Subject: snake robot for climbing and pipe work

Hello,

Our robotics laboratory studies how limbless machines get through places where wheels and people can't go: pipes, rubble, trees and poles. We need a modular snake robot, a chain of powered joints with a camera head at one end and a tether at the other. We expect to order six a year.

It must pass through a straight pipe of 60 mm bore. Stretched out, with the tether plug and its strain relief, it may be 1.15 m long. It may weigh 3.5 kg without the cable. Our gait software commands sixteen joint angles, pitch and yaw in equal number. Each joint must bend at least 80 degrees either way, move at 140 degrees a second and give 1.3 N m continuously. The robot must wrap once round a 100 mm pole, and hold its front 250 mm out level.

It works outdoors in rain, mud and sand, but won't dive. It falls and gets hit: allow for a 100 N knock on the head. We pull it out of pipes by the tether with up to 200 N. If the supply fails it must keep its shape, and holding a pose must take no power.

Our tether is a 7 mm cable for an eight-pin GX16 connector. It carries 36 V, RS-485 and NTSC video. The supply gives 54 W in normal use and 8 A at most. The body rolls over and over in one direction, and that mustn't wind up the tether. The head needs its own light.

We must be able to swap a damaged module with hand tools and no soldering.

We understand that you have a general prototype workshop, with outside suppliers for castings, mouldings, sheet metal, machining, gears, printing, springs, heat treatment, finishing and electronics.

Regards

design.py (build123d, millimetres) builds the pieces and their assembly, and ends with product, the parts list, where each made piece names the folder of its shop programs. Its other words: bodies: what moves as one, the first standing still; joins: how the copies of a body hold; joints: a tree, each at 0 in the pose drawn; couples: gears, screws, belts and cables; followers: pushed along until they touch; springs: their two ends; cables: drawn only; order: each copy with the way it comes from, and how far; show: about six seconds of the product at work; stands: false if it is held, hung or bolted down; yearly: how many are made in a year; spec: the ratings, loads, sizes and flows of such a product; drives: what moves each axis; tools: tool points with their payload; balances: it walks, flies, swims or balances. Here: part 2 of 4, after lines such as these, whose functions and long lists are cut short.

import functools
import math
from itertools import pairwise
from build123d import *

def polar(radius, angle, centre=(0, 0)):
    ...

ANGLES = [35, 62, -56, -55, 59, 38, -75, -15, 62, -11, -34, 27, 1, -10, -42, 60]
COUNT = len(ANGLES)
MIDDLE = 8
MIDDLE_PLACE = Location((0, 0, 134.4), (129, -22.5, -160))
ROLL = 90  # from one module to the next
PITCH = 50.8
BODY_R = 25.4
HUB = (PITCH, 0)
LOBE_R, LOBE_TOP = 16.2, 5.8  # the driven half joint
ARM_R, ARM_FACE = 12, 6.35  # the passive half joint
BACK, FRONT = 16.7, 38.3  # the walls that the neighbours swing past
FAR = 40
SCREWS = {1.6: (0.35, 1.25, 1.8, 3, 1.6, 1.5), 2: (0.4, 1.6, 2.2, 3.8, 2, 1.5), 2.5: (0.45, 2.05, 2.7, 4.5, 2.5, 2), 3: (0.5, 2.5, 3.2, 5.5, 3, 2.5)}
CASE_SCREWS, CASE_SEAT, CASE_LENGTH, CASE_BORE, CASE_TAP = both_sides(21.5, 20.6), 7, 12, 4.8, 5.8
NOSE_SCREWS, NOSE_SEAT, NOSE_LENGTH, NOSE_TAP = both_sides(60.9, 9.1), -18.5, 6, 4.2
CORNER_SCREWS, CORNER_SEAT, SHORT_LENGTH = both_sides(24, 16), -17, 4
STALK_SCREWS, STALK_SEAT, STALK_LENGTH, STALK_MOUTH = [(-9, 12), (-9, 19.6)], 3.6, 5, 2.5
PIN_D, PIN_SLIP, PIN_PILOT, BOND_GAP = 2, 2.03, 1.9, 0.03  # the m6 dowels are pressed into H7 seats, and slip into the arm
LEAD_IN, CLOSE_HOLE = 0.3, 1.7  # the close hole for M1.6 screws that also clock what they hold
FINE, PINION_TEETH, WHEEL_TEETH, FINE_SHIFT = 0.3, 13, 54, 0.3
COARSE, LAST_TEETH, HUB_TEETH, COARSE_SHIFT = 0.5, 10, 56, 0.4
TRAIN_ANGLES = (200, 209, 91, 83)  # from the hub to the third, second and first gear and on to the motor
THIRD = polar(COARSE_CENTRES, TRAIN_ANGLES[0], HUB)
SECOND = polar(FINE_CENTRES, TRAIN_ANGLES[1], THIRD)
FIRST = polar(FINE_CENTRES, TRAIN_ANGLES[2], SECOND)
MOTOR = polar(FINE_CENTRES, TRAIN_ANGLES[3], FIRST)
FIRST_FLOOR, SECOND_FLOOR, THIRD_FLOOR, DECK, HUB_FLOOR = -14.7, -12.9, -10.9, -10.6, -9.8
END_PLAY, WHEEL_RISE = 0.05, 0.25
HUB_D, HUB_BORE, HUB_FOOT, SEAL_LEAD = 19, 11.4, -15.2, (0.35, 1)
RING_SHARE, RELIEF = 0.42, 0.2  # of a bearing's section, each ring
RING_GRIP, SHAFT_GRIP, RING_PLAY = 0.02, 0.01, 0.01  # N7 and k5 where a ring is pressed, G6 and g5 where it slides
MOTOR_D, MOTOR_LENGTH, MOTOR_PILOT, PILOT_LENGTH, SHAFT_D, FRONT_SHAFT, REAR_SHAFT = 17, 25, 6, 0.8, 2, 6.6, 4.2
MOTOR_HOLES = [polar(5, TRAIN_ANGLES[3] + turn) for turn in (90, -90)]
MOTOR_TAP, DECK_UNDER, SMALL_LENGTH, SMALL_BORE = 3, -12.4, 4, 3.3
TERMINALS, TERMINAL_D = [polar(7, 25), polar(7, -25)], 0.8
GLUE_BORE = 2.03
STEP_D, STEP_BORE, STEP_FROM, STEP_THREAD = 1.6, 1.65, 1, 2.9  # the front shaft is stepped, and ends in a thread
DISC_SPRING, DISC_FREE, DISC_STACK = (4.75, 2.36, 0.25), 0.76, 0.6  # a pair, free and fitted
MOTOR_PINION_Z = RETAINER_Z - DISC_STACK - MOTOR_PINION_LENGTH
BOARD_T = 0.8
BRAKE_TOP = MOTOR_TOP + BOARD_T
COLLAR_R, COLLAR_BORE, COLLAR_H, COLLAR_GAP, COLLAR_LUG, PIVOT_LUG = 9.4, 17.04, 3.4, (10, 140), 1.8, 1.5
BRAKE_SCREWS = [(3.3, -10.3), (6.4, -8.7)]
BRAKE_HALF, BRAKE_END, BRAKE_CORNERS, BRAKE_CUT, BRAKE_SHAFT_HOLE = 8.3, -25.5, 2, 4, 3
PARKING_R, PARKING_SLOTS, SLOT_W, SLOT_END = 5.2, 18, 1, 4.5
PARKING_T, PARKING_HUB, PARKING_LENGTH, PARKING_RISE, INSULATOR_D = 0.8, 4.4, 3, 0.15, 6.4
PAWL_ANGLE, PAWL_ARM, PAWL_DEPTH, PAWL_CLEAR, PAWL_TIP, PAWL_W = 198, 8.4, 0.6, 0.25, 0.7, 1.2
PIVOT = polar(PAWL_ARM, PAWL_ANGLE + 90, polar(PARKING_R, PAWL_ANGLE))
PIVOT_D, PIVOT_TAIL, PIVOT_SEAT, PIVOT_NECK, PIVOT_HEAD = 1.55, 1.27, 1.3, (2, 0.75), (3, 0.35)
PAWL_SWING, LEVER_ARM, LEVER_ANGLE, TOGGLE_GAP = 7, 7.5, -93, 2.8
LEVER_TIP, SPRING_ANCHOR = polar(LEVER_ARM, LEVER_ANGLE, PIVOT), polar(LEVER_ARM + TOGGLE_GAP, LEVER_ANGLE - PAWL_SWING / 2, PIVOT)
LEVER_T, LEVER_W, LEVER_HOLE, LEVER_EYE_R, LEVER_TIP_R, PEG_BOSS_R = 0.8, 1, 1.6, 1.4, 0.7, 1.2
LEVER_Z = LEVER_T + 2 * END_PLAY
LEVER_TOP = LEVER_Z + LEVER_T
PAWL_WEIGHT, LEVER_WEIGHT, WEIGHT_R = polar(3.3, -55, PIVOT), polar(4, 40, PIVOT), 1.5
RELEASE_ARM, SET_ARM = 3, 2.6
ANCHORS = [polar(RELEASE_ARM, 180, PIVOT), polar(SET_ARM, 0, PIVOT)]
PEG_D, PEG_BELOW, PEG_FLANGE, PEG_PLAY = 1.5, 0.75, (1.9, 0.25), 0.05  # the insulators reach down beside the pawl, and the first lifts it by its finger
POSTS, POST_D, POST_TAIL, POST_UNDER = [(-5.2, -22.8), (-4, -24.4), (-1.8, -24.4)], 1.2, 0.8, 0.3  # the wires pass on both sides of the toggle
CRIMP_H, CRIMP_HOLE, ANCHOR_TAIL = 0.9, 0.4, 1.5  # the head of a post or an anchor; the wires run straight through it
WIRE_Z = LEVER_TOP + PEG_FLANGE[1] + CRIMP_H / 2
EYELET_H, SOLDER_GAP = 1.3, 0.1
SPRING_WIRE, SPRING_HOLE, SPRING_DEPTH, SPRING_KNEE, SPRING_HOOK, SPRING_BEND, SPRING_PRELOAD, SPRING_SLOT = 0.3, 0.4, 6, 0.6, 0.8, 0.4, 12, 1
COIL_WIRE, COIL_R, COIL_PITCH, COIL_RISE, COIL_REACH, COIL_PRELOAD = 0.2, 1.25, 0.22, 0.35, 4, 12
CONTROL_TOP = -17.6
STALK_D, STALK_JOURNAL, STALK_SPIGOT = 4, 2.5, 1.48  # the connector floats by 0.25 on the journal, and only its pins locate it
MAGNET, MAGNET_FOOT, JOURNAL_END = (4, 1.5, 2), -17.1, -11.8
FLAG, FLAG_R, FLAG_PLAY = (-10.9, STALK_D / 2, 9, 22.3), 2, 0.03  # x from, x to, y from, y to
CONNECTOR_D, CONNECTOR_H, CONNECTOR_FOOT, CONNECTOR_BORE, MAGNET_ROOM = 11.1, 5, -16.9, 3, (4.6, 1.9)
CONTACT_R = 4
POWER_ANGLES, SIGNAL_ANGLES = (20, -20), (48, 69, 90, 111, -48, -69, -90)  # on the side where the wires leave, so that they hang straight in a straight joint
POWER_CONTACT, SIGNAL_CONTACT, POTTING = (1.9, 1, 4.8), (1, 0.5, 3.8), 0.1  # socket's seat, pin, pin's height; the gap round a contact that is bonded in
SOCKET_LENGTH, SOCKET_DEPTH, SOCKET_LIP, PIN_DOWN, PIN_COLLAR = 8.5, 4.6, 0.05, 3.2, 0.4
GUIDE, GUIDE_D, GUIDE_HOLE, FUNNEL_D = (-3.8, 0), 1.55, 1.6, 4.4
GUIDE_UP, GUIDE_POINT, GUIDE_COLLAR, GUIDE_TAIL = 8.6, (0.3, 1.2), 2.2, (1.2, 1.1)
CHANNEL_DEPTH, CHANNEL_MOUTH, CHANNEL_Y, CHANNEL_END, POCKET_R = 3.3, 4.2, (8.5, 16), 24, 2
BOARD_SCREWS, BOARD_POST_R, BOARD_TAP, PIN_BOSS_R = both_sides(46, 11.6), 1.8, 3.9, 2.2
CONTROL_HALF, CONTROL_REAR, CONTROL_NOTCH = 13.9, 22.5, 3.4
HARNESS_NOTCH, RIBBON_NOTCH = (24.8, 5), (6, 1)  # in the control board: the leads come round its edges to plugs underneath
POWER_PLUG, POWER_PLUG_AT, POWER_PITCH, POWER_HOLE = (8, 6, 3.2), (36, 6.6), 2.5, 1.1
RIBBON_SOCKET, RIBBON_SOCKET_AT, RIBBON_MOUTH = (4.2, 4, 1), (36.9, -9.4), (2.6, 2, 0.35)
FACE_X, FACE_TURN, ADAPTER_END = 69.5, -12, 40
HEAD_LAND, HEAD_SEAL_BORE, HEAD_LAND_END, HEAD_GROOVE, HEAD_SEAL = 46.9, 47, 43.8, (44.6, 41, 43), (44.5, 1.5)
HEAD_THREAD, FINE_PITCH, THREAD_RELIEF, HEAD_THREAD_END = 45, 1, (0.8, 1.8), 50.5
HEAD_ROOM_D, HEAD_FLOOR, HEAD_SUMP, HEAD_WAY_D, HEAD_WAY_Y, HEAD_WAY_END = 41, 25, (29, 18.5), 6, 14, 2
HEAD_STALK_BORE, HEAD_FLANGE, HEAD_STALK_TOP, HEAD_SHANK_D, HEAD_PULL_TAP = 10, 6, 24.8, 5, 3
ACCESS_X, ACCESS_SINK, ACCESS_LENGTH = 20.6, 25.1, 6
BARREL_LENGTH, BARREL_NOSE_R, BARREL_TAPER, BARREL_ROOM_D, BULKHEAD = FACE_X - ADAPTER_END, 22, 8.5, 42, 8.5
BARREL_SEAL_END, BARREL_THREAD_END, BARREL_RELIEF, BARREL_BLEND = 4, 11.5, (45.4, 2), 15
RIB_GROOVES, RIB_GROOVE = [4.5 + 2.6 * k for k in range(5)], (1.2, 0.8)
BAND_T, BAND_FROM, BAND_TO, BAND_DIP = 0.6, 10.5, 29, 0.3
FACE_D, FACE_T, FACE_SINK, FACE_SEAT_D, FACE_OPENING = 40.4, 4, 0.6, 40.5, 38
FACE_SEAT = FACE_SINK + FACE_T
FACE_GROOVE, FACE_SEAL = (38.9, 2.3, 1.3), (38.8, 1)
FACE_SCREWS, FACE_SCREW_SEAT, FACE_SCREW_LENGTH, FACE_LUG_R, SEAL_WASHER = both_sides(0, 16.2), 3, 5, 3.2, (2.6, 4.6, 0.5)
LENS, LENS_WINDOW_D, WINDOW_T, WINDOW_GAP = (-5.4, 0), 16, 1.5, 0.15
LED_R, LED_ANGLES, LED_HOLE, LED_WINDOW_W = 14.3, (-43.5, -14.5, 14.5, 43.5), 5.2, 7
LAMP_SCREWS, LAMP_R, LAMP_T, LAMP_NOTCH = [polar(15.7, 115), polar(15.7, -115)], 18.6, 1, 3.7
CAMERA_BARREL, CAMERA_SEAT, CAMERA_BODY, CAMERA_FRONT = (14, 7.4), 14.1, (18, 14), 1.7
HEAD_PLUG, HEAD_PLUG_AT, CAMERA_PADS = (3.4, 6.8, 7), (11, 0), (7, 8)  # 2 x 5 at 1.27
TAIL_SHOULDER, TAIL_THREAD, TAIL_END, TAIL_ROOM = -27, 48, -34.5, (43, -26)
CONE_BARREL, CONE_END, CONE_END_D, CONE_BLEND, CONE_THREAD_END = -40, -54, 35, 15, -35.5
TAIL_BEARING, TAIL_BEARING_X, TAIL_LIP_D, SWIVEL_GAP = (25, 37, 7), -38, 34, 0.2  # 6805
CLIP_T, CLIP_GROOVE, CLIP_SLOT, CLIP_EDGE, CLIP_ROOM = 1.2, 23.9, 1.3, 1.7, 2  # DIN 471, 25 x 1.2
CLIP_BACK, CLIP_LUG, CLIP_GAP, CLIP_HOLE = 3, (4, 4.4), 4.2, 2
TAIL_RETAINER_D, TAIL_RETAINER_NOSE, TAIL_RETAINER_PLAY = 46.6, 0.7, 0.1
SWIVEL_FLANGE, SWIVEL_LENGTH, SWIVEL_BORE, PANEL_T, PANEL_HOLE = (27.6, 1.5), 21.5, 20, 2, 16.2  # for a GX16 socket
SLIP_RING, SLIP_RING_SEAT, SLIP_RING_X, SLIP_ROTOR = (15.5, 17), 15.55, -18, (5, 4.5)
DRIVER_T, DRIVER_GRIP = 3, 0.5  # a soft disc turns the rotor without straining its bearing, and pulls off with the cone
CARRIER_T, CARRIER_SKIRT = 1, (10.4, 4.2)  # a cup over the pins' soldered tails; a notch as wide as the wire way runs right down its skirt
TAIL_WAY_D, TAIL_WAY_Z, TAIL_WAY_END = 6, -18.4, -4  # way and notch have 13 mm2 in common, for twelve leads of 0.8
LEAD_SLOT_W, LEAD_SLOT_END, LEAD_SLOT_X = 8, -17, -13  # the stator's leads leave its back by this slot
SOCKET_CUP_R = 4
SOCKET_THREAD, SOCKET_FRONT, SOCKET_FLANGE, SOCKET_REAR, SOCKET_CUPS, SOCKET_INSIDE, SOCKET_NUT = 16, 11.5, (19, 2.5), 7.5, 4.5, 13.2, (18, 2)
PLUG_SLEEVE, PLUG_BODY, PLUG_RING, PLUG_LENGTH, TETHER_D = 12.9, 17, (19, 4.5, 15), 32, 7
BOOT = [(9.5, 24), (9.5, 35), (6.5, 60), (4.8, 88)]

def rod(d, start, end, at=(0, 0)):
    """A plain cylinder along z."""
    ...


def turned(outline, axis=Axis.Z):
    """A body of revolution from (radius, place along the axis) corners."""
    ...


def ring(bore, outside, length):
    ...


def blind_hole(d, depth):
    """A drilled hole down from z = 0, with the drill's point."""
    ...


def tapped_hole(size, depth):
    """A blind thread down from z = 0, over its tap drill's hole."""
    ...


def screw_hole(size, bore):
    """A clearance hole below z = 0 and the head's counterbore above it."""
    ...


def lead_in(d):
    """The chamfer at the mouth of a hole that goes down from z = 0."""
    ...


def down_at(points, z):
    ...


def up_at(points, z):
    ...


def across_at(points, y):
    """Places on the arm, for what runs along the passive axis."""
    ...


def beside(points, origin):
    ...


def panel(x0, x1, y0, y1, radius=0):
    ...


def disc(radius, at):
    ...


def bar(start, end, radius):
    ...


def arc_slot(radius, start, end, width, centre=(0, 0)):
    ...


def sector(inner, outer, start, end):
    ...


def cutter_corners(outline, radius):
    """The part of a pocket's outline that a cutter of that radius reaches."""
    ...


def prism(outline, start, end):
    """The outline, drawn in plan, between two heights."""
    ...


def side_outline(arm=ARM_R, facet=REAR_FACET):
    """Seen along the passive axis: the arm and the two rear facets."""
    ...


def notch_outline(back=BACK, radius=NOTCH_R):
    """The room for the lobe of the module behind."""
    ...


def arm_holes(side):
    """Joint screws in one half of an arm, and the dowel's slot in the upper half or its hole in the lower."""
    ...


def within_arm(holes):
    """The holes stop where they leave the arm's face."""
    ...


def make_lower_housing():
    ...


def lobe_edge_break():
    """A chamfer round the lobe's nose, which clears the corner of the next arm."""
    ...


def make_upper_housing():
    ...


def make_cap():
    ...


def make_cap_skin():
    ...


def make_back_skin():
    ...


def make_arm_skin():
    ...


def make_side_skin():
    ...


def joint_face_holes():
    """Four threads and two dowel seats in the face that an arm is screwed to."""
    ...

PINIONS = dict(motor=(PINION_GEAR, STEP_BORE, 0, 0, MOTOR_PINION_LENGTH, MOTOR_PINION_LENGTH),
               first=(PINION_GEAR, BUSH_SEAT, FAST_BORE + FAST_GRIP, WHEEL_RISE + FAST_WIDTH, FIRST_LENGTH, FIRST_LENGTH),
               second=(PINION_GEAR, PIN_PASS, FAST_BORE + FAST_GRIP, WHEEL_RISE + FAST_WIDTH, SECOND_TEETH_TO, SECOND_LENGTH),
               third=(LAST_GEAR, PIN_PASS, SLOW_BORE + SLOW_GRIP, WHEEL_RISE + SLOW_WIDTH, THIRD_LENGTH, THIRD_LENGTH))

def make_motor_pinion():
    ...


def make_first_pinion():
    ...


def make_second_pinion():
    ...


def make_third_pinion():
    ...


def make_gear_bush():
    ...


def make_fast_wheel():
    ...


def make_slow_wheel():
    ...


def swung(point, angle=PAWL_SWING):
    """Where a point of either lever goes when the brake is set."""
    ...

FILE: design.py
def brake_board_outline():
    with BuildSketch() as sketch:
        Polygon((-BRAKE_HALF, 0), (-BRAKE_HALF, BRAKE_END), (BRAKE_HALF - BRAKE_CUT, BRAKE_END), (BRAKE_HALF, BRAKE_END + BRAKE_CUT), (BRAKE_HALF, 0), align=None)
        fillet(sketch.vertices().filter_by(lambda v: v.Y < BRAKE_END / 2), BRAKE_CORNERS)
        Circle(BRAKE_HALF)
        short = math.degrees((SPRING_SLOT - SPRING_WIRE) / 2 / LEVER_ARM)
        add(bar(swung(LEVER_TIP, short), swung(LEVER_TIP, PAWL_SWING - short), SPRING_SLOT / 2), mode=Mode.SUBTRACT)  # its ends stop the spring's leg, and so the lever
        Circle(BRAKE_SHAFT_HOLE / 2, mode=Mode.SUBTRACT)
    return sketch.sketch


BRAKE_HOLES = [*((p, CLOSE_HOLE) for p in BRAKE_SCREWS), (PIVOT, PIVOT_SEAT), *((p, TERMINAL_D + SOLDER_GAP) for p in TERMINALS), *((p, POST_TAIL + SOLDER_GAP) for p in [*POSTS, SPRING_ANCHOR])]


def make_brake_board():
    with BuildPart() as part:
        extrude(brake_board_outline(), amount=BOARD_T, dir=(0, 0, 1))
        add([rod(d, 0, BOARD_T, at) for at, d in BRAKE_HOLES], mode=Mode.SUBTRACT)
    return part.part


def parking_slots():
    return [(polar(SLOT_END, 360 * k / PARKING_SLOTS), polar(PARKING_R + SLOT_W, 360 * k / PARKING_SLOTS)) for k in range(PARKING_SLOTS)]


def make_parking_gear():
    with BuildPart() as part:
        with BuildSketch():
            Circle(PARKING_R)
            add([bar(*ends, SLOT_W / 2) for ends in parking_slots()], mode=Mode.SUBTRACT)
        extrude(amount=PARKING_T)
        add(rod(PARKING_HUB - BOND_GAP, PARKING_T, PARKING_LENGTH))
        add(rod(GLUE_BORE, 0, PARKING_LENGTH), mode=Mode.SUBTRACT)
    return part.part


def make_gear_insulator():
    return ring(PARKING_HUB, INSULATOR_D, PARKING_LENGTH - PARKING_T)


PAWL_RIM = PAWL_ANGLE - 90 + PAWL_SWING  # from the pivot to that part of the released pawl which, once set, stands at the gear's rim
PAWL_BACK = PAWL_RIM + math.degrees((PAWL_CLEAR + PAWL_W / 2) / PAWL_ARM)


def pawl_outline():
    """Drawn released, its finger against the first insulator."""
    finger = 180 + math.degrees(math.asin((PEG_D + LEVER_W) / 2 / RELEASE_ARM))
    with BuildSketch() as sketch:
        add(Pos(*PIVOT) * sector(PAWL_ARM - PAWL_TIP / 2, PAWL_ARM + PAWL_TIP / 2, PAWL_RIM - math.degrees(PAWL_DEPTH / PAWL_ARM), PAWL_BACK))
        add([disc(LEVER_EYE_R, PIVOT), bar(PIVOT, polar(PAWL_ARM, PAWL_BACK, PIVOT), PAWL_W / 2), bar(PIVOT, polar(RELEASE_ARM, finger, PIVOT), LEVER_W / 2)])
        add([disc(WEIGHT_R, PAWL_WEIGHT), bar(PIVOT, PAWL_WEIGHT, PAWL_W / 2)])
    return sketch.sketch


def lever_outline():
    """Drawn released."""
    with BuildSketch() as sketch:
        add([disc(LEVER_EYE_R, PIVOT), bar(*ANCHORS, PEG_BOSS_R), disc(LEVER_TIP_R, LEVER_TIP), bar(PIVOT, LEVER_TIP, LEVER_W / 2)])
        add([disc(WEIGHT_R, LEVER_WEIGHT), bar(ANCHORS[1], LEVER_WEIGHT, PEG_BOSS_R)])
    return sketch.sketch


PAWL_HOLES = [(PIVOT, LEVER_HOLE)]
LEVER_HOLES = [*PAWL_HOLES, (LEVER_TIP, SPRING_HOLE), *((p, PEG_D + PEG_PLAY) for p in ANCHORS)]


def brake_plate(outline, holes):
    with BuildPart() as part:
        extrude(outline, amount=LEVER_T, dir=(0, 0, 1))
        add([rod(d, 0, LEVER_T, at) for at, d in holes], mode=Mode.SUBTRACT)
    return part.part


def make_pawl_lever():
    return brake_plate(pawl_outline(), PAWL_HOLES)


def make_spring_lever():
    return brake_plate(lever_outline(), LEVER_HOLES)


PIVOT_GRIP = LEVER_TOP + END_PLAY
NECK_TOP = PIVOT_GRIP + PIVOT_NECK[1]
PIVOT_OUTLINE = [(PIVOT_TAIL / 2 - 0.15, -BOARD_T - COLLAR_H + 0.4), (PIVOT_TAIL / 2, -BOARD_T - COLLAR_H + 0.4 + LEAD_IN), (PIVOT_TAIL / 2, 0), (PIVOT_D / 2, 0), (PIVOT_D / 2, PIVOT_GRIP),
                 (PIVOT_NECK[0] / 2, PIVOT_GRIP), (PIVOT_NECK[0] / 2, NECK_TOP), (PIVOT_HEAD[0] / 2, NECK_TOP), (PIVOT_HEAD[0] / 2, NECK_TOP + PIVOT_HEAD[1])]


def shouldered(tail_d, tail, head_d, head):
    """The outside of a pin or bush that stands on z = 0, its tail below."""
    return [(tail_d / 2, -tail), (tail_d / 2, 0), (head_d / 2, 0), (head_d / 2, head)]


INSULATOR_OUTLINE, INSULATOR_BORE = shouldered(PEG_D, LEVER_T + PEG_BELOW, *PEG_FLANGE), POST_TAIL + PEG_PLAY
POST_OUTLINE, EYELET_OUTLINE = (shouldered(POST_TAIL, BOARD_T + POST_UNDER, POST_D, height) for height in (WIRE_Z + CRIMP_H / 2, EYELET_H))
ANCHOR_OUTLINE = shouldered(POST_TAIL, ANCHOR_TAIL, POST_D, CRIMP_H)


def tube(outline, bore):
    return turned([(bore / 2, outline[0][1]), *outline, (bore / 2, outline[-1][1])])


def stud(outline):
    return tube(outline, 0)


def crimp_height(outline):
    return outline[-1][1] - CRIMP_H / 2


def crimp_pin(outline):
    """Its head is squeezed on the wires, which lie straight in the cross hole"""
    with BuildPart() as part:
        add(stud(outline))
        add(across_at([(0, crimp_height(outline))], 0)[0] * rod(CRIMP_HOLE, -POST_D, POST_D), mode=Mode.SUBTRACT)
    return part.part


def make_pawl_pivot():
    return stud(PIVOT_OUTLINE)


def make_wire_insulator():
    return tube(INSULATOR_OUTLINE, INSULATOR_BORE)


def make_wire_post():
    return crimp_pin(POST_OUTLINE)


def make_wire_anchor():
    return crimp_pin(ANCHOR_OUTLINE)


def make_spring_eyelet():
    return tube(EYELET_OUTLINE, SPRING_HOLE)


SPRING_SPAN = math.dist(LEVER_TIP, SPRING_ANCHOR)
HOOK_Z = (LEVER_TOP + SPRING_BEND - END_PLAY, EYELET_H + SPRING_BEND - END_PLAY)
SPRING_PATH = [(-SPRING_HOOK, 0, HOOK_Z[0]), (0, 0, HOOK_Z[0]), (0, 0, -BOARD_T - SPRING_KNEE), (SPRING_SPAN / 2, 0, -BOARD_T - SPRING_DEPTH),
               (SPRING_SPAN, 0, -BOARD_T - SPRING_KNEE), (SPRING_SPAN, 0, HOOK_Z[1]), (SPRING_SPAN + SPRING_HOOK, 0, HOOK_Z[1])]


def spring_wire(corners):
    with BuildPart() as part:
        with BuildLine() as path:
            FilletPolyline(corners, radius=SPRING_BEND)
        with BuildSketch(Plane(corners[0], z_dir=Vector(corners[1]) - Vector(corners[0]))):
            Circle(SPRING_WIRE / 2)
        sweep(path=path.line)
    return part.part


def make_toggle_spring():
    """A hairpin that pushes the lever's tip away from the eyelet. It swivels in both, so the lever rests on either side of centre; its ends are hooked over once it is in."""
    return spring_wire(SPRING_PATH)


def bearing_of(start, end):
    return math.degrees(math.atan2(end[1] - start[1], end[0] - start[0]))


# About the pivot: where the pawl spring's hooks lie against the lever's tail and the pawl's back, and how low they reach
COIL_HOOKS = [(*polar((LEVER_W + COIL_WIRE) / 2, LEVER_ANGLE - 90, polar(COIL_REACH, LEVER_ANGLE)), LEVER_Z + RELIEF),
              (*polar((PAWL_W + COIL_WIRE) / 2, PAWL_BACK + 90, polar(COIL_REACH, PAWL_BACK)), END_PLAY + RELIEF)]
COIL_ENDS = [bearing_of((0, 0), hook) + way * math.degrees(math.acos(COIL_R / math.hypot(*hook[:2]))) for hook, way in zip(COIL_HOOKS, (1, -1))]
COIL_WRAP = COIL_ENDS[1] - COIL_ENDS[0] + 360


def pawl_spring_corners():
    """The coil, and for each leg its hook's end, its corner and where it meets the coil."""
    coil = Pos(0, 0, LEVER_TOP + COIL_RISE) * Rot(0, 0, COIL_ENDS[0]) * Edge.make_helix(COIL_PITCH, COIL_PITCH * COIL_WRAP / 360, COIL_R)
    legs = []
    for end, hook in enumerate(COIL_HOOKS):
        root, heading = coil @ end, coil % end
        legs.append([Vector(hook), root + heading * ((hook[0] - root.X) / heading.X), root])
    return coil, legs


def make_pawl_spring():
    """It lies round the pivot's neck, and winds tighter as the pawl stays behind the lever."""
    coil, legs = pawl_spring_corners()
    with BuildPart() as part:
        with BuildLine() as path:
            add(coil)
            for leg in legs:
                FilletPolyline(leg, radius=SPRING_BEND)
        with BuildSketch(Plane(COIL_HOOKS[0])):
            Circle(COIL_WIRE / 2)
        sweep(path=path.wire())
    return part.part


# ---- Control board, stalk and connector
def contacts(angles):
    return [polar(CONTACT_R, angle) for angle in angles]

def control_board_outline():
    """About the hub's axis."""
    with BuildSketch() as sketch:
        add(panel(CONTROL_REAR - PITCH, 0, -CONTROL_HALF, CONTROL_HALF))
        Circle(CONTROL_HALF)
        add([disc(CONTROL_NOTCH + (x > PITCH) * 0.5, (x - PITCH, y)) for x, y in NOSE_SCREWS + CORNER_SCREWS], mode=Mode.SUBTRACT)
        add(panel(-FAR, HARNESS_NOTCH[0] - PITCH, HARNESS_NOTCH[1], FAR), mode=Mode.SUBTRACT)
        fillet(sketch.vertices().filter_by(lambda v: abs(v.X) > 1 and abs(v.Y) > 1), 1)
        x, (width, depth) = RIBBON_SOCKET_AT[0] - PITCH, RIBBON_NOTCH
        add(panel(x - width / 2, x + width / 2, -FAR, depth - CONTROL_HALF, depth), mode=Mode.SUBTRACT)
    return sketch.sketch


PIN_HOLES = [*((p, POWER_CONTACT[1] + SOLDER_GAP) for p in contacts(POWER_ANGLES)), *((p, SIGNAL_CONTACT[1] + SOLDER_GAP) for p in contacts(SIGNAL_ANGLES)), (GUIDE, GUIDE_TAIL[0] + SOLDER_GAP)]
PLUG_HOLES = [((POWER_PLUG_AT[0] + POWER_PLUG[0] / 2 - 1.5 - PITCH, POWER_PLUG_AT[1] + side * POWER_PITCH / 2), POWER_HOLE) for side in (-1, 1)]
CONTROL_HOLES = [*((p, CLOSE_HOLE) for p in beside(BOARD_SCREWS, (-PITCH, 0))), *PIN_HOLES, *PLUG_HOLES]


def make_control_board():
    with BuildPart() as part:
        extrude(control_board_outline(), amount=BOARD_T, dir=(0, 0, 1))
        add([rod(d, 0, BOARD_T, at) for at, d in CONTROL_HOLES], mode=Mode.SUBTRACT)
    return part.part


STALK_TIP = [(STALK_SPIGOT / 2, MAGNET_FOOT), (STALK_SPIGOT / 2, MAGNET_FOOT + MAGNET[2]), (STALK_JOURNAL / 2, MAGNET_FOOT + MAGNET[2]), (STALK_JOURNAL / 2, JOURNAL_END), (STALK_D / 2, JOURNAL_END)]
SHANK_D = STALK_D - 0.2


def flag_outline():
    return panel(*FLAG, FLAG_R)


def make_stalk():
    with BuildPart() as part:
        add(prism(flag_outline(), -STALK_D / 2, STALK_D / 2))
        add(prism(panel(-STALK_D / 2, STALK_D / 2, FLAG[2], FLAG[2] + FLAG_R), -STALK_D / 2, STALK_D / 2))
        add(Rot(-90, 0, 0) * stud([*STALK_TIP[:-1], (SHANK_D / 2, JOURNAL_END), (SHANK_D / 2, FLAG[2])]))
        add([rod(2, -FAR, FAR, at) for at in STALK_SCREWS], mode=Mode.SUBTRACT)
    return part.part


SOCKET_SEATS = [*((p, POWER_CONTACT[0]) for p in contacts(POWER_ANGLES)), *((p, SIGNAL_CONTACT[0]) for p in contacts(SIGNAL_ANGLES))]


def make_connector_body():
    with BuildPart() as part:
        add(turned([(MAGNET_ROOM[0] / 2, 0), (CONNECTOR_D / 2 - LEAD_IN, 0), (CONNECTOR_D / 2, LEAD_IN), (CONNECTOR_D / 2, CONNECTOR_H), (CONNECTOR_BORE / 2, CONNECTOR_H),
                    (CONNECTOR_BORE / 2, MAGNET_ROOM[1]), (MAGNET_ROOM[0] / 2, MAGNET_ROOM[1])]))
        add([rod(d, 0, CONNECTOR_H, at) for at, d in SOCKET_SEATS], mode=Mode.SUBTRACT)
        add(up_at([GUIDE], 0)[0] * turned([(0, 0), (FUNNEL_D / 2, 0), (GUIDE_HOLE / 2, (GUIDE_HOLE - FUNNEL_D) / 2), (GUIDE_HOLE / 2, -FAR), (0, -FAR)]), mode=Mode.SUBTRACT)
    return part.part


GUIDE_OUTLINE = [(GUIDE_TAIL[0] / 2, -GUIDE_TAIL[1]), (GUIDE_TAIL[0] / 2, 0), (GUIDE_COLLAR / 2, 0), (GUIDE_COLLAR / 2, PIN_COLLAR), (GUIDE_D / 2, PIN_COLLAR),
                 (GUIDE_D / 2, GUIDE_UP - GUIDE_POINT[1]), (GUIDE_POINT[0] / 2, GUIDE_UP)]


def make_guide_pin():
    return stud(GUIDE_OUTLINE)


# ---- Head
HEAD_RELIEF_END = HEAD_LAND_END + THREAD_RELIEF[1]
ADAPTER_OUTLINE = [(BODY_R, -ARM_R), (BODY_R, ADAPTER_END), (HEAD_LAND / 2, ADAPTER_END), (HEAD_LAND / 2, HEAD_GROOVE[1]), (HEAD_GROOVE[0] / 2, HEAD_GROOVE[1]), (HEAD_GROOVE[0] / 2, HEAD_GROOVE[2]),
                   (HEAD_LAND / 2, HEAD_GROOVE[2]), (HEAD_LAND / 2, HEAD_LAND_END), (HEAD_THREAD / 2 - THREAD_RELIEF[0], HEAD_LAND_END), (HEAD_THREAD / 2 - THREAD_RELIEF[0], HEAD_RELIEF_END),
                   (HEAD_THREAD / 2, HEAD_RELIEF_END), (HEAD_THREAD / 2, HEAD_THREAD_END - THREAD_RELIEF[0]), (HEAD_THREAD / 2 - THREAD_RELIEF[0], HEAD_THREAD_END),
                   (HEAD_ROOM_D / 2, HEAD_THREAD_END), (HEAD_ROOM_D / 2, HEAD_FLOOR), (HEAD_SUMP[0] / 2, HEAD_FLOOR), (HEAD_SUMP[0] / 2, HEAD_SUMP[1]), (0, HEAD_SUMP[1]), (0, -ARM_R)]
ACCESS_HEAD = 6.8


def make_head_adapter():
    with BuildPart() as part:
        add(Rot(45, 0, 0) * turned([(r, min(x, -ARM_R - 1) if x < 0 else x) for r, x in ADAPTER_OUTLINE], Axis.X))
        extrude(Plane.XZ * side_outline(), amount=FAR, both=True, mode=Mode.INTERSECT)
        add(prism(notch_outline(radius=0), -FAR, FAR), mode=Mode.SUBTRACT)
        add(within_arm(arm_holes(1) + arm_holes(-1)), mode=Mode.SUBTRACT)
        add(across_at([(0, 0)], ARM_FACE)[0] * rod(HEAD_STALK_BORE, 0, FAR), mode=Mode.SUBTRACT)
        add(Pos(HEAD_FLOOR, HEAD_WAY_Y, 0) * Rot(0, 90, 0) * blind_hole(HEAD_WAY_D, HEAD_FLOOR - HEAD_WAY_END), mode=Mode.SUBTRACT)
        sink = turned([(0, 1), (ACCESS_HEAD / 2 + 1, 1), (1.5, 1.5 - ACCESS_HEAD / 2), (1.5, HEAD_WAY_Y - ACCESS_SINK), (0, HEAD_WAY_Y - ACCESS_SINK)])
        add(across_at([(ACCESS_X, 0)], ACCESS_SINK)[0] * sink, mode=Mode.SUBTRACT)  # the harness is drawn through by this hole
    return part.part


HEAD_STALK_OUTLINE = [*STALK_TIP[:-1], (SHANK_D / 2, JOURNAL_END), (SHANK_D / 2, ARM_FACE), (HEAD_SHANK_D / 2, ARM_FACE + 2), (HEAD_SHANK_D / 2, HEAD_STALK_TOP - HEAD_FLANGE),
                      ((HEAD_STALK_BORE - BOND_GAP) / 2 - LEAD_IN, HEAD_STALK_TOP - HEAD_FLANGE), ((HEAD_STALK_BORE - BOND_GAP) / 2, HEAD_STALK_TOP - HEAD_FLANGE + LEAD_IN), ((HEAD_STALK_BORE - BOND_GAP) / 2, HEAD_STALK_TOP)]


def make_head_stalk():
    with BuildPart() as part:
        add(stud(HEAD_STALK_OUTLINE))
        add(Pos(0, 0, HEAD_STALK_TOP) * tapped_hole(3, HEAD_PULL_TAP), mode=Mode.SUBTRACT)  # a thread to pull it by
    return part.part


def barrel_z(from_rear):
    return from_rear - BARREL_LENGTH


def opening_outline():
    """The opening in the barrel's bulkhead, between the two lugs for the face plate."""
    with BuildSketch() as sketch:
        Circle(FACE_OPENING / 2)
        add([bar(at, (0, at[1] * 1.5), FACE_LUG_R) for at in FACE_SCREWS], mode=Mode.SUBTRACT)
    return cutter_corners(sketch.sketch, POCKET_R)


BARREL_OUTSIDE = [(BARREL_NOSE_R, 0), (BODY_R, -BARREL_TAPER), (BODY_R, -BARREL_LENGTH)]
BARREL_INSIDE = [(HEAD_SEAL_BORE / 2 + LEAD_IN, -BARREL_LENGTH), (HEAD_SEAL_BORE / 2, barrel_z(2 * LEAD_IN)), (HEAD_SEAL_BORE / 2, barrel_z(BARREL_SEAL_END)), (HEAD_THREAD / 2, barrel_z(BARREL_SEAL_END + 1)),
                 (HEAD_THREAD / 2, barrel_z(BARREL_THREAD_END)), (BARREL_RELIEF[0] / 2, barrel_z(BARREL_THREAD_END)), (BARREL_RELIEF[0] / 2, barrel_z(BARREL_THREAD_END + BARREL_RELIEF[1])),
                 (BARREL_ROOM_D / 2, barrel_z(BARREL_THREAD_END + BARREL_RELIEF[1])), (BARREL_ROOM_D / 2, -BULKHEAD)]


def shoulder_edges(shape):
    """Where the barrel's round meets its taper."""
    return shape.edges().filter_by(GeomType.CIRCLE).filter_by(lambda edge: abs(edge.arc_center.Z + BARREL_TAPER) < 1e-6 and edge.radius > BARREL_NOSE_R)


def make_camera_barrel():
    with BuildPart() as part:
        add(turned([*BARREL_OUTSIDE, *BARREL_INSIDE, (0, -BULKHEAD), (0, -FACE_SEAT), (FACE_SEAT_D / 2, -FACE_SEAT), (FACE_SEAT_D / 2, -LEAD_IN), (FACE_SEAT_D / 2 + LEAD_IN, 0)]))
        fillet(shoulder_edges(part), BARREL_BLEND)
        add([Pos(0, 0, barrel_z(at - RIB_GROOVE[0] / 2)) * ring(2 * (BODY_R - RIB_GROOVE[1]), 2 * FAR, RIB_GROOVE[0]) for at in RIB_GROOVES], mode=Mode.SUBTRACT)
        add(prism(opening_outline(), -BULKHEAD, -FACE_SEAT), mode=Mode.SUBTRACT)
        add([rod(2.5, -BULKHEAD, -FACE_SEAT, at) for at in FACE_SCREWS], mode=Mode.SUBTRACT)
    return part.part


def led_window_outline(gap=0):
    return arc_slot(LED_R, LED_ANGLES[0], LED_ANGLES[-1], LED_WINDOW_W + 2 * gap)


def make_face_plate():
    groove_d, groove_from, groove_w = FACE_GROOVE
    with BuildPart() as part:
        add(rod(FACE_D, 0, -FACE_T))
        add(Pos(0, 0, -groove_from - groove_w / 2) * ring(groove_d, 2 * FAR, groove_w), mode=Mode.SUBTRACT)
        add([rod(LENS_WINDOW_D + 2 * WINDOW_GAP, 0, -WINDOW_T, LENS), Pos(*LENS) * lead_in(LENS_WINDOW_D + 2 * WINDOW_GAP), rod(CAMERA_SEAT, 0, -FACE_T, LENS)], mode=Mode.SUBTRACT)
        add(prism(led_window_outline(WINDOW_GAP), -WINDOW_T, 0), mode=Mode.SUBTRACT)
        add([rod(LED_HOLE, 0, -FACE_T, polar(LED_R, angle)) for angle in LED_ANGLES] + [rod(2, 0, -FACE_T, at) for at in LAMP_SCREWS], mode=Mode.SUBTRACT)
        add([place * screw_hole(2.5, CASE_BORE) for place in down_at(FACE_SCREWS, -FACE_SCREW_SEAT)], mode=Mode.SUBTRACT)
    return part.part


def make_lens_window():
    with BuildPart() as part:
        with BuildSketch():
            Circle(LENS_WINDOW_D / 2)
        extrude(amount=WINDOW_T)
    return part.part


def make_lamp_window():
    with BuildPart() as part:
        extrude(led_window_outline(), amount=WINDOW_T, dir=(0, 0, 1))
    return part.part


def lamp_board_outline():
    with BuildSketch() as sketch:
        Circle(LAMP_R)
        add([bar(at, (0, at[1] * 1.5), LAMP_NOTCH) for at in FACE_SCREWS], mode=Mode.SUBTRACT)
        fillet(sketch.vertices().filter_by(lambda v: abs(v.Y) > FACE_SCREWS[0][1] + 0.1), 1)
        add(disc(CAMERA_BARREL[0] / 2 + LEAD_IN, LENS), mode=Mode.SUBTRACT)
    return sketch.sketch


def make_lamp_board():
    with BuildPart() as part:
        extrude(lamp_board_outline(), amount=LAMP_T, dir=(0, 0, 1))
        add([rod(SCREWS[2][2], 0, LAMP_T, at) for at in LAMP_SCREWS], mode=Mode.SUBTRACT)
    return part.part


# ---- Tail
TAIL_RELIEF_END = TAIL_SHOULDER - THREAD_RELIEF[1]
TAIL_OUTLINE = [(0, LOBE_R + 1), (BODY_R, LOBE_R + 1), (BODY_R, TAIL_SHOULDER), (TAIL_THREAD / 2 - THREAD_RELIEF[0], TAIL_SHOULDER), (TAIL_THREAD / 2 - THREAD_RELIEF[0], TAIL_RELIEF_END), (TAIL_THREAD / 2, TAIL_RELIEF_END),
                (TAIL_THREAD / 2, TAIL_END + THREAD_RELIEF[0]), (TAIL_THREAD / 2 - THREAD_RELIEF[0], TAIL_END), (TAIL_ROOM[0] / 2, TAIL_END), (TAIL_ROOM[0] / 2, TAIL_ROOM[1]),
                (SLIP_RING_SEAT / 2 + LEAD_IN, TAIL_ROOM[1]), (SLIP_RING_SEAT / 2, TAIL_ROOM[1] + LEAD_IN), (SLIP_RING_SEAT / 2, SLIP_RING_X), (0, SLIP_RING_X)]
CARRIER_H = CARRIER_T + CARRIER_SKIRT[1]
CARRIER_FOOT = CONTROL_TOP - CARRIER_H


def lead_slot_outline():
    return Plane.YZ.offset(TAIL_ROOM[1]) * bar((0, 0), (0, LEAD_SLOT_END), LEAD_SLOT_W / 2)


def tail_lobe_outline():
    with BuildSketch() as sketch:
        add(panel(-BACK, 0, -LOBE_R, LOBE_R))
        Circle(LOBE_R)
    return sketch.sketch


def make_tail_housing():
    with BuildPart() as part:
        add(turned(TAIL_OUTLINE, Axis.X))
        with BuildPart(mode=Mode.SUBTRACT):  # all round the lobe
            add(prism(panel(-BACK, FAR, -FAR, FAR), -FAR, FAR))
            add(prism(tail_lobe_outline(), -FAR, LOBE_TOP), mode=Mode.SUBTRACT)
            add(rod(HUB_D, 0, ARM_FACE), mode=Mode.SUBTRACT)
        add(lobe_edge_break(), mode=Mode.SUBTRACT)
        add([rod(HUB_BORE, FAR, CARRIER_FOOT), Pos(0, 0, ARM_FACE) * lead_in(HUB_BORE)], mode=Mode.SUBTRACT)
        extrude(lead_slot_outline(), amount=LEAD_SLOT_X - TAIL_ROOM[1], dir=(1, 0, 0), mode=Mode.SUBTRACT)
        add(joint_face_holes(), mode=Mode.SUBTRACT)
        add(Pos(TAIL_ROOM[1], 0, TAIL_WAY_Z) * Rot(0, -90, 0) * blind_hole(TAIL_WAY_D, TAIL_WAY_END - TAIL_ROOM[1]), mode=Mode.SUBTRACT)
    return part.part


def make_pin_carrier():
    with BuildPart() as part:
        add(rod(HUB_BORE - BOND_GAP, 0, CARRIER_H))
        add([rod(CARRIER_SKIRT[0], 0, CARRIER_SKIRT[1]), *(rod(d, 0, CARRIER_H, at) for at, d in PIN_HOLES)], mode=Mode.SUBTRACT)
        add(prism(panel(-FAR, 0, -TAIL_WAY_D / 2, TAIL_WAY_D / 2), 0, CARRIER_SKIRT[1]), mode=Mode.SUBTRACT)
    return part.part


TAIL_BEARING_END, TAIL_BORE = TAIL_BEARING_X - TAIL_BEARING[2], TAIL_BEARING[1] - RING_GRIP
CONE_OUTSIDE = [(BODY_R, TAIL_SHOULDER), (BODY_R, CONE_BARREL), (CONE_END_D / 2, CONE_END)]
CONE_INSIDE = [(TAIL_THREAD / 2 + LEAD_IN, TAIL_SHOULDER), (TAIL_THREAD / 2, TAIL_SHOULDER - LEAD_IN), (TAIL_THREAD / 2, CONE_THREAD_END), (TAIL_THREAD / 2 + RELIEF, CONE_THREAD_END), (TAIL_THREAD / 2 + RELIEF, CONE_THREAD_END - BARREL_RELIEF[1]),
               (TAIL_BORE / 2 + LEAD_IN, CONE_THREAD_END - BARREL_RELIEF[1]), (TAIL_BORE / 2, CONE_THREAD_END - BARREL_RELIEF[1] - LEAD_IN), (TAIL_BORE / 2, TAIL_BEARING_END), (TAIL_LIP_D / 2, TAIL_BEARING_END),
               (TAIL_LIP_D / 2, TAIL_BEARING_END - CLIP_ROOM), (TAIL_BEARING[0] / 2 + SWIVEL_GAP, TAIL_BEARING_END - CLIP_ROOM), (TAIL_BEARING[0] / 2 + SWIVEL_GAP, CONE_END)]


def make_tail_cone():
    with BuildPart() as part:
        add(turned(CONE_OUTSIDE + CONE_INSIDE[::-1], Axis.X))
        fillet(part.edges().filter_by(GeomType.CIRCLE).filter_by(lambda edge: abs(edge.arc_center.X - CONE_BARREL) < 1e-6), CONE_BLEND)
    return part.part


TAIL_RETAINER_LENGTH, NOSE_R = TAIL_END - TAIL_BEARING_X - TAIL_RETAINER_PLAY, TAIL_BORE / 2 - TAIL_RETAINER_PLAY
TAIL_RETAINER_OUTSIDE = [(NOSE_R, 0), (NOSE_R, TAIL_RETAINER_NOSE), (TAIL_RETAINER_D / 2, TAIL_RETAINER_NOSE), (TAIL_RETAINER_D / 2, TAIL_RETAINER_LENGTH)]
TAIL_RETAINER_INSIDE = [(TAIL_LIP_D / 2 + TAIL_RETAINER_LENGTH - TAIL_RETAINER_NOSE, TAIL_RETAINER_LENGTH), (TAIL_LIP_D / 2, TAIL_RETAINER_NOSE), (TAIL_LIP_D / 2, 0)]


def make_bearing_retainer():
    """Between the swivel bearing's outer ring and the end of the tail housing; it is flared for the loop of the leads."""
    return turned(TAIL_RETAINER_OUTSIDE + TAIL_RETAINER_INSIDE)


SWIVEL_SEAT_R, SWIVEL_SEAT_END = (TAIL_BEARING[0] + SHAFT_GRIP) / 2, TAIL_BEARING[2] + CLIP_SLOT + CLIP_EDGE
SWIVEL_OUTSIDE = [(SWIVEL_FLANGE[0] / 2, -SWIVEL_FLANGE[1]), (SWIVEL_FLANGE[0] / 2, 0), (SWIVEL_SEAT_R, 0), (SWIVEL_SEAT_R, SWIVEL_SEAT_END), (TAIL_BEARING[0] / 2 - RELIEF, SWIVEL_SEAT_END + 1),
                  (TAIL_BEARING[0] / 2 - RELIEF, SWIVEL_LENGTH - LEAD_IN), (TAIL_BEARING[0] / 2 - RELIEF - LEAD_IN, SWIVEL_LENGTH)]
SWIVEL_INSIDE = [(SWIVEL_BORE / 2 + LEAD_IN, -SWIVEL_FLANGE[1]), (SWIVEL_BORE / 2, LEAD_IN - SWIVEL_FLANGE[1]), (SWIVEL_BORE / 2, DRIVER_T - SWIVEL_FLANGE[1]), (SWIVEL_BORE / 2 - LEAD_IN, DRIVER_T - SWIVEL_FLANGE[1]),
                 (SWIVEL_BORE / 2 - LEAD_IN, SWIVEL_LENGTH - PANEL_T), (PANEL_HOLE / 2, SWIVEL_LENGTH - PANEL_T), (PANEL_HOLE / 2, SWIVEL_LENGTH)]


def make_swivel():
    with BuildPart() as part:
        add(turned(SWIVEL_OUTSIDE + SWIVEL_INSIDE[::-1]))
        add(Pos(0, 0, TAIL_BEARING[2]) * ring(CLIP_GROOVE, 2 * FAR, CLIP_SLOT), mode=Mode.SUBTRACT)
    return part.part


def make_rotor_driver():
    return ring(SLIP_ROTOR[0] - DRIVER_GRIP, SWIVEL_BORE + DRIVER_GRIP, DRIVER_T)


# ---- Bought parts
def make_cap_screw(size, length):
    _, _, _, head, height, key = SCREWS[size]
    with BuildPart() as part:
        add(stud([(size * 0.38, -length), (size / 2, size * 0.12 - length), (size / 2, 0), (head / 2, 0), (head / 2, height * 0.9), (head / 2 - height * 0.08, height)]))
        with BuildSketch(Plane.XY.offset(height)):
            RegularPolygon(key / 2, 6, major_radius=False)
        extrude(amount=-height * 0.55, mode=Mode.SUBTRACT)
    return part.part


def make_sunk_screw(size, length, head, cross):
    with BuildPart() as part:
        add(stud([(size * 0.4, -length), (size / 2, size * 0.1 - length), (size / 2, (size - head) / 2), (head / 2, 0)]))
        with BuildSketch():
            if cross:
                Rectangle(size, size / 4)
                Rectangle(size / 4, size)
            else:
                RegularPolygon(size / 3, 6, major_radius=False)
        extrude(amount=-size * 0.35, mode=Mode.SUBTRACT)
    return part.part


def make_dowel(d, length):
    return stud([(d * 0.4, 0), (d / 2, LEAD_IN), (d / 2, length - LEAD_IN), (d * 0.4, length)])


def make_bearing_ring(size, outer):
    low, high, width = size[0] / 2, size[1] / 2, size[2]
    a, b, edge = low + (high - low) * (1 - RING_SHARE) / 2, high - (high - low) * (1 - RING_SHARE) / 2, 0.15
    track = lambda r, tip, half, sunk: [(r, width - sunk), (r, width / 2 + half), (tip, width / 2 + half), (tip, width / 2 - half), (r, width / 2 - half), (r, sunk)]
    if outer:  # with its shields, which lie behind its faces
        return turned([(b, RELIEF), (b, 0), (high - edge, 0), (high, edge), (high, width - edge), (high - edge, width), (b, width), (b, width - RELIEF), *track(a + 0.04, b + 0.02, width / 4 + 0.02, RELIEF)])
    return turned([(low + edge, 0), (low, edge), (low, width - edge), (low + edge, width), *track(a, b, width / 4, 0)])


def make_circlip():
    inner, (wide, high) = CLIP_GROOVE / 2, CLIP_LUG
    across = (CLIP_GAP + wide) / 2
    with BuildPart() as part:
        with BuildSketch() as sketch:
            with Locations((0, 0.2 * CLIP_BACK)):  # it thins toward its lugs
                Circle(inner + 0.8 * CLIP_BACK)
            add(panel(-across - wide / 2, across + wide / 2, -FAR, -0.6 * inner))
            Circle(inner + high, mode=Mode.INTERSECT)
            Circle(inner, mode=Mode.SUBTRACT)
            add(panel(-CLIP_GAP / 2, CLIP_GAP / 2, -FAR, 0), mode=Mode.SUBTRACT)
            fillet(sketch.vertices(), 0.15 * CLIP_BACK)
            with Locations(*((side * across, -math.sqrt((inner + high - CLIP_HOLE) ** 2 - across ** 2)) for side in (-1, 1))):
                Circle(CLIP_HOLE / 2, mode=Mode.SUBTRACT)
        extrude(amount=CLIP_T)
    return part.part


def make_o_ring(bore, cord):
    with BuildPart() as part:
        Torus((bore + cord) / 2, cord / 2)
    return part.part


def make_motor_stator():
    with BuildPart() as part:
        add(turned([(SHAFT_D / 2 + 0.02, -PILOT_LENGTH), (MOTOR_PILOT / 2 - 0.01, -PILOT_LENGTH), (MOTOR_PILOT / 2 - 0.01, 0), (MOTOR_D / 2 - LEAD_IN, 0), (MOTOR_D / 2, LEAD_IN), (MOTOR_D / 2, MOTOR_LENGTH), (SHAFT_D / 2 + 0.02, MOTOR_LENGTH),
                    (SHAFT_D / 2 + 0.02, MOTOR_LENGTH - 4), (MOTOR_D / 2 - 1.3, MOTOR_LENGTH - 4), (MOTOR_D / 2 - 1.3, 4), (SHAFT_D / 2 + 0.02, 4)]))
        add([rod(TERMINAL_D, MOTOR_LENGTH, MOTOR_LENGTH + BOARD_T + 0.3, at) for at in TERMINALS])
        add([rod(1.6, 0, MOTOR_TAP, at) for at in MOTOR_HOLES], mode=Mode.SUBTRACT)
    return part.part


def make_motor_rotor():
    coil = MOTOR_D / 2 - 1.5
    return stud([(STEP_D / 2, -FRONT_SHAFT), (STEP_D / 2, -STEP_FROM), (SHAFT_D / 2, -STEP_FROM), (SHAFT_D / 2, 4.05), (coil, 4.05), (coil, MOTOR_LENGTH - 4.05), (SHAFT_D / 2, MOTOR_LENGTH - 4.05), (SHAFT_D / 2, MOTOR_LENGTH + REAR_SHAFT)])


def make_disc_springs():
    outside, inside, thick = DISC_SPRING[0] / 2, DISC_SPRING[1] / 2, DISC_SPRING[2]
    return turned([(inside, 0), (inside + 0.2, 0), (outside, DISC_FREE / 2 - thick), (outside, DISC_FREE / 2 + thick), (inside + 0.2, DISC_FREE), (inside, DISC_FREE),
                   (inside, DISC_FREE - thick), (outside - 0.2, DISC_FREE / 2), (inside, thick)])


def make_magnet():
    return ring(MAGNET[1], MAGNET[0], MAGNET[2])


def make_socket(size):
    outside, pin = (size[0] - POTTING) / 2, size[1] / 2
    cup = SOCKET_LENGTH - 2.5
    return turned([(pin, LEAD_IN), (outside - SOCKET_LIP, 0), (outside, 0), (outside, SOCKET_LENGTH), (outside * 0.65, SOCKET_LENGTH), (outside * 0.65, cup), (0, cup), (0, SOCKET_DEPTH), (pin, SOCKET_DEPTH)])


def make_contact_pin(size):
    pin, height = size[1] / 2, size[2]
    return stud([(pin, -PIN_DOWN), (pin, 0), (pin + 0.2, 0), (pin + 0.2, PIN_COLLAR), (pin, PIN_COLLAR), (pin, height - 2 * pin), (pin / 4, height)])


def make_front_band():
    radius = lambda at: min(BODY_R, BARREL_NOSE_R + (BODY_R - BARREL_NOSE_R) * (BARREL_LENGTH - at) / BARREL_TAPER)
    inside = [(radius(at), barrel_z(at)) for at in (BAND_FROM, BARREL_LENGTH - BARREL_TAPER, BAND_TO)]
    with BuildPart() as part:
        add(turned(inside + [(r + BAND_T, z) for r, z in inside[::-1]]))
        fillet(shoulder_edges(part), BARREL_BLEND)
        with Locations(*((0, 0, barrel_z(at)) for at in RIB_GROOVES if at > BAND_FROM)):
            Torus(BODY_R + BAND_T - BAND_DIP + RIB_GROOVE[0], RIB_GROOVE[0], mode=Mode.SUBTRACT)
    return part.part


def make_camera():
    d, length = CAMERA_BARREL
    with BuildPart() as part:
        add(turned([(0, -0.5), (d * 0.2, -0.9), (d * 0.36, -0.9), (d * 0.4, 0), (d / 2, 0), (d / 2, -length), (0, -length)]))
        add(prism(panel(-CAMERA_BODY[0] / 2, CAMERA_BODY[0] / 2, -CAMERA_BODY[0] / 2, CAMERA_BODY[0] / 2, 2), -length - CAMERA_BODY[1], -length))
    return part.part


def make_head_plug():
    with BuildPart() as part:
        Box(*HEAD_PLUG, align=(Align.CENTER, Align.CENTER, Align.MAX))
    return part.part


def make_board_plug(size):
    """A header with its plug in it, hanging from z = 0; two keying grooves run half way along its underside."""
    length, width, height = size
    with BuildPart() as part:
        Box(length, width, height, align=(Align.CENTER, Align.CENTER, Align.MAX))
        with Locations((-length / 2, -width / 4, -height), (-length / 2, width / 3, -height)):
            Box(length / 2, width / 8, height / 6, align=(Align.MIN, Align.CENTER, Align.MIN), mode=Mode.SUBTRACT)
    return part.part


def make_ribbon_socket():
    with BuildPart() as part:
        Box(*RIBBON_SOCKET, align=(Align.CENTER, Align.CENTER, Align.MIN))
        with Locations((0, -RIBBON_SOCKET[1] / 2, RIBBON_SOCKET[2] / 2)):
            Box(*RIBBON_MOUTH, align=(Align.CENTER, Align.MIN, Align.CENTER), mode=Mode.SUBTRACT)
    return part.part


def make_sealing_washer():
    return ring(*SEAL_WASHER)


def make_slip_ring_stator():
    d, length = SLIP_RING
    stub = SLIP_ROTOR[0] / 2 + 0.02
    return turned([(0, 0), (d / 2 - LEAD_IN, 0), (d / 2, LEAD_IN), (d / 2, length), (stub, length), (stub, length - 2), (stub + 1, length - 2), (stub + 1, 2), (0, 2)])


def make_slip_ring_rotor():
    stub, length = SLIP_ROTOR[0] / 2, SLIP_RING[1]
    return stud([(stub + 0.9, 2.05), (stub + 0.9, length - 2.05), (stub, length - 2.05), (stub, length + SLIP_ROTOR[1])])


def make_tether_socket():
    thread, flange = SOCKET_THREAD / 2, SOCKET_FLANGE[0] / 2
    with BuildPart() as part:
        add(turned([(0, -SOCKET_REAR), (thread, -SOCKET_REAR), (thread, -SOCKET_FLANGE[1]), (flange, -SOCKET_FLANGE[1]), (flange, 0), (thread, 0), (thread, SOCKET_FRONT), (SOCKET_INSIDE / 2, SOCKET_FRONT), (SOCKET_INSIDE / 2, 1), (0, 1)]))
        add([rod(1, -SOCKET_REAR - SOCKET_CUPS, -SOCKET_REAR, at) for at in [(0, 0), *(polar(SOCKET_CUP_R, 360 / 7 * k) for k in range(7))]])
    return part.part

def make_nut(size, across, height):
    with BuildPart() as part:
        with BuildSketch():
            RegularPolygon(across / 2, 6, major_radius=False)
            Circle(size / 2, mode=Mode.SUBTRACT)
        extrude(amount=height)
    return part.part


def make_tether_plug():
    d, start, end = PLUG_RING
    with BuildPart() as part:
        add(turned([(0, 1), (PLUG_SLEEVE / 2, 1), (PLUG_SLEEVE / 2, SOCKET_FRONT), (SOCKET_THREAD / 2, SOCKET_FRONT), (SOCKET_THREAD / 2, start), (d / 2, start), (d / 2, end), (PLUG_BODY / 2 - 1, end), (PLUG_BODY / 2 - 1, end + 3),
                    (PLUG_BODY / 2, end + 3), (PLUG_BODY / 2, PLUG_LENGTH), (TETHER_D / 2, PLUG_LENGTH), (TETHER_D / 2, PLUG_LENGTH - 6), (0, PLUG_LENGTH - 6)]))
        with BuildSketch(Plane.XY.offset(start)):
            with PolarLocations(d / 2, 24):
                Rectangle(0.7, 0.9)
        extrude(amount=end - start, mode=Mode.SUBTRACT)
    return part.part


def make_boot():
    return turned([*BOOT, (TETHER_D / 2, BOOT[-1][1]), (TETHER_D / 2, PLUG_LENGTH), (PLUG_BODY / 2, PLUG_LENGTH), (PLUG_BODY / 2, BOOT[0][1])])


# ---- Where everything stands
MODULES = range(1, COUNT + 1)
FACES = range(1, COUNT + 2)  # the faces that take an arm: each module's hub, and the tail's lobe
TAIL = COUNT + 1


def bend(i):
    return ANGLES[i - 1] if i <= COUNT else 0


def chain():
    """The frame of the head (0), of each module and of the tail."""
    step = lambda i: Pos(*HUB) * Rot(0, 0, bend(i)) * Rot(ROLL, 0, 0)
    frames = {MIDDLE: MIDDLE_PLACE}
    for i in range(MIDDLE, 0, -1):
        frames[i - 1] = frames[i] * step(i)
    for i in range(MIDDLE + 1, TAIL + 1):
        frames[i] = frames[i - 1] * step(i).inverse()
    return frames


FRAME = chain()
AXIS = {i: FRAME[i] * Pos(*HUB) for i in FACES}
OUTPUT = {i: AXIS[i] * Rot(0, 0, bend(i)) for i in FACES}
BRAKE = {i: FRAME[i] * Pos(*MOTOR, BRAKE_TOP) for i in MODULES}
FACE = FRAME[0] * Rot(FACE_TURN, 0, 0) * Location(Plane.YZ.offset(FACE_X))
PLATE = FACE * Pos(0, 0, -FACE_SINK)
REAR = AXIS[TAIL] * Rot(0, -90, 0)  # z runs out along the tether
PANEL = REAR * Pos(0, 0, SWIVEL_LENGTH - PANEL_T - TAIL_BEARING_X)
STAGES = [(HUB_TEETH, LAST_TEETH), *3 * [(WHEEL_TEETH, PINION_TEETH)]]


def gear_turns(i):
    """How the third, second and first gear and the motor pinion stand, so that their teeth mesh."""
    turns = [bend(i)]
    for way, (big, small) in zip(TRAIN_ANGLES, STAGES):
        turns.append((way + 180 + 180 / small - (turns[-1] - way) * big / small) % 360)
    return dict(zip(("third", "second", "first", "motor"), turns[1:]))


GEARS = dict(first=(FIRST, FIRST_FLOOR + END_PLAY), second=(SECOND, SECOND_FLOOR + END_PLAY), third=(THIRD, THIRD_FLOOR + END_PLAY), motor=(MOTOR, MOTOR_PINION_Z))
BUSHES = [(name, place) for name in ("first", "second", "third") for place in (Location(), up_at([(0, 0)], PINIONS[name][-1])[0])]


def gear_at(i, name, rise=0):
    at, z = GEARS[name]
    return FRAME[i] * Pos(*at, z + rise) * Rot(0, 0, gear_turns(i)[name])


def on_modules(places, piece, which=MODULES, frames=FRAME):
    return [frames[i] * place * piece for i in which for place in places]


def having(colours, colour):
    return [i for i in MODULES if colours[i] == colour]


LOWER_COLOURS = {i: "silver" if i in (1, 3, 12) else "blue" if i % 2 else "red" for i in MODULES}
COVER_COLOURS = {i: "red" if i == 12 else "silver" for i in MODULES}
SKIN_COLOURS = {name: {i: "dark" if i in dark else "pale" for i in MODULES} for name, dark in dict(cap=(11,), back=(2, 11), arm=(2, 11), side=(9, 11)).items()}
HERE = [Location()]
SPRING_PLACE = Pos(*LEVER_TIP) * Rot(0, 0, bearing_of(LEVER_TIP, SPRING_ANCHOR))
WIRE_LEGS = [(ANCHORS[k], POSTS[k + leg]) for k in (0, 1) for leg in (0, 1)]  # the middle post takes a leg of each wire


def facing_wires(points, z):
    """Posts or anchors, each turned so that its cross hole lies along its legs."""
    ways = lambda at: [bearing_of(*leg[::-1]) - 90 for leg in WIRE_LEGS if at in leg]
    return [Pos(*at, z) * Rot(0, 0, sum(ways(at)) / len(ways(at))) for at in points]


PARKING_PLACE = Pos(0, 0, PARKING_RISE) * Rot(0, 0, PAWL_ANGLE)
CONTROL_UNDER = CONTROL_TOP - BOARD_T

if __name__ == "__main__":
    lower, upper, cap = make_lower_housing(), make_upper_housing(), make_cap()
    cap_skin, back_skin, arm_skin, side_skin = make_cap_skin(), make_back_skin(), make_arm_skin(), make_side_skin()
    motor_pinion, first_pinion, second_pinion, third_pinion = make_motor_pinion(), make_first_pinion(), make_second_pinion(), make_third_pinion()
    fast_wheel, slow_wheel, bush = make_fast_wheel(), make_slow_wheel(), make_gear_bush()
    assembly = Compound(children=[
        *on_modules(HERE, lower, having(LOWER_COLOURS, "silver")),  # Lower housing silver
        *on_modules(HERE, lower, having(LOWER_COLOURS, "red")),  # Lower housing red
        *on_modules(HERE, lower, having(LOWER_COLOURS, "blue")),  # Lower housing blue
        *on_modules(HERE, upper, having(COVER_COLOURS, "silver")),  # Upper housing silver
        *on_modules(HERE, upper, having(COVER_COLOURS, "red")),  # Upper housing red
        *on_modules(HERE, cap, having(COVER_COLOURS, "silver")),  # Cap silver
        *on_modules(HERE, cap, having(COVER_COLOURS, "red")),  # Cap red
        *on_modules(HERE, cap_skin, having(SKIN_COLOURS["cap"], "pale")),  # Cap skin pale
        *on_modules(HERE, cap_skin, having(SKIN_COLOURS["cap"], "dark")),  # Cap skin dark
        *on_modules(HERE, back_skin, having(SKIN_COLOURS["back"], "pale")),  # Back skin pale
        *on_modules(HERE, back_skin, having(SKIN_COLOURS["back"], "dark")),  # Back skin dark
        *on_modules(HERE, arm_skin, having(SKIN_COLOURS["arm"], "pale")),  # Arm skin pale
        *on_modules(HERE, arm_skin, having(SKIN_COLOURS["arm"], "dark")),  # Arm skin dark
        *on_modules(HERE, side_skin, having(SKIN_COLOURS["side"], "pale")),  # Side skin pale
        *on_modules(HERE, side_skin, having(SKIN_COLOURS["side"], "dark")),  # Side skin dark
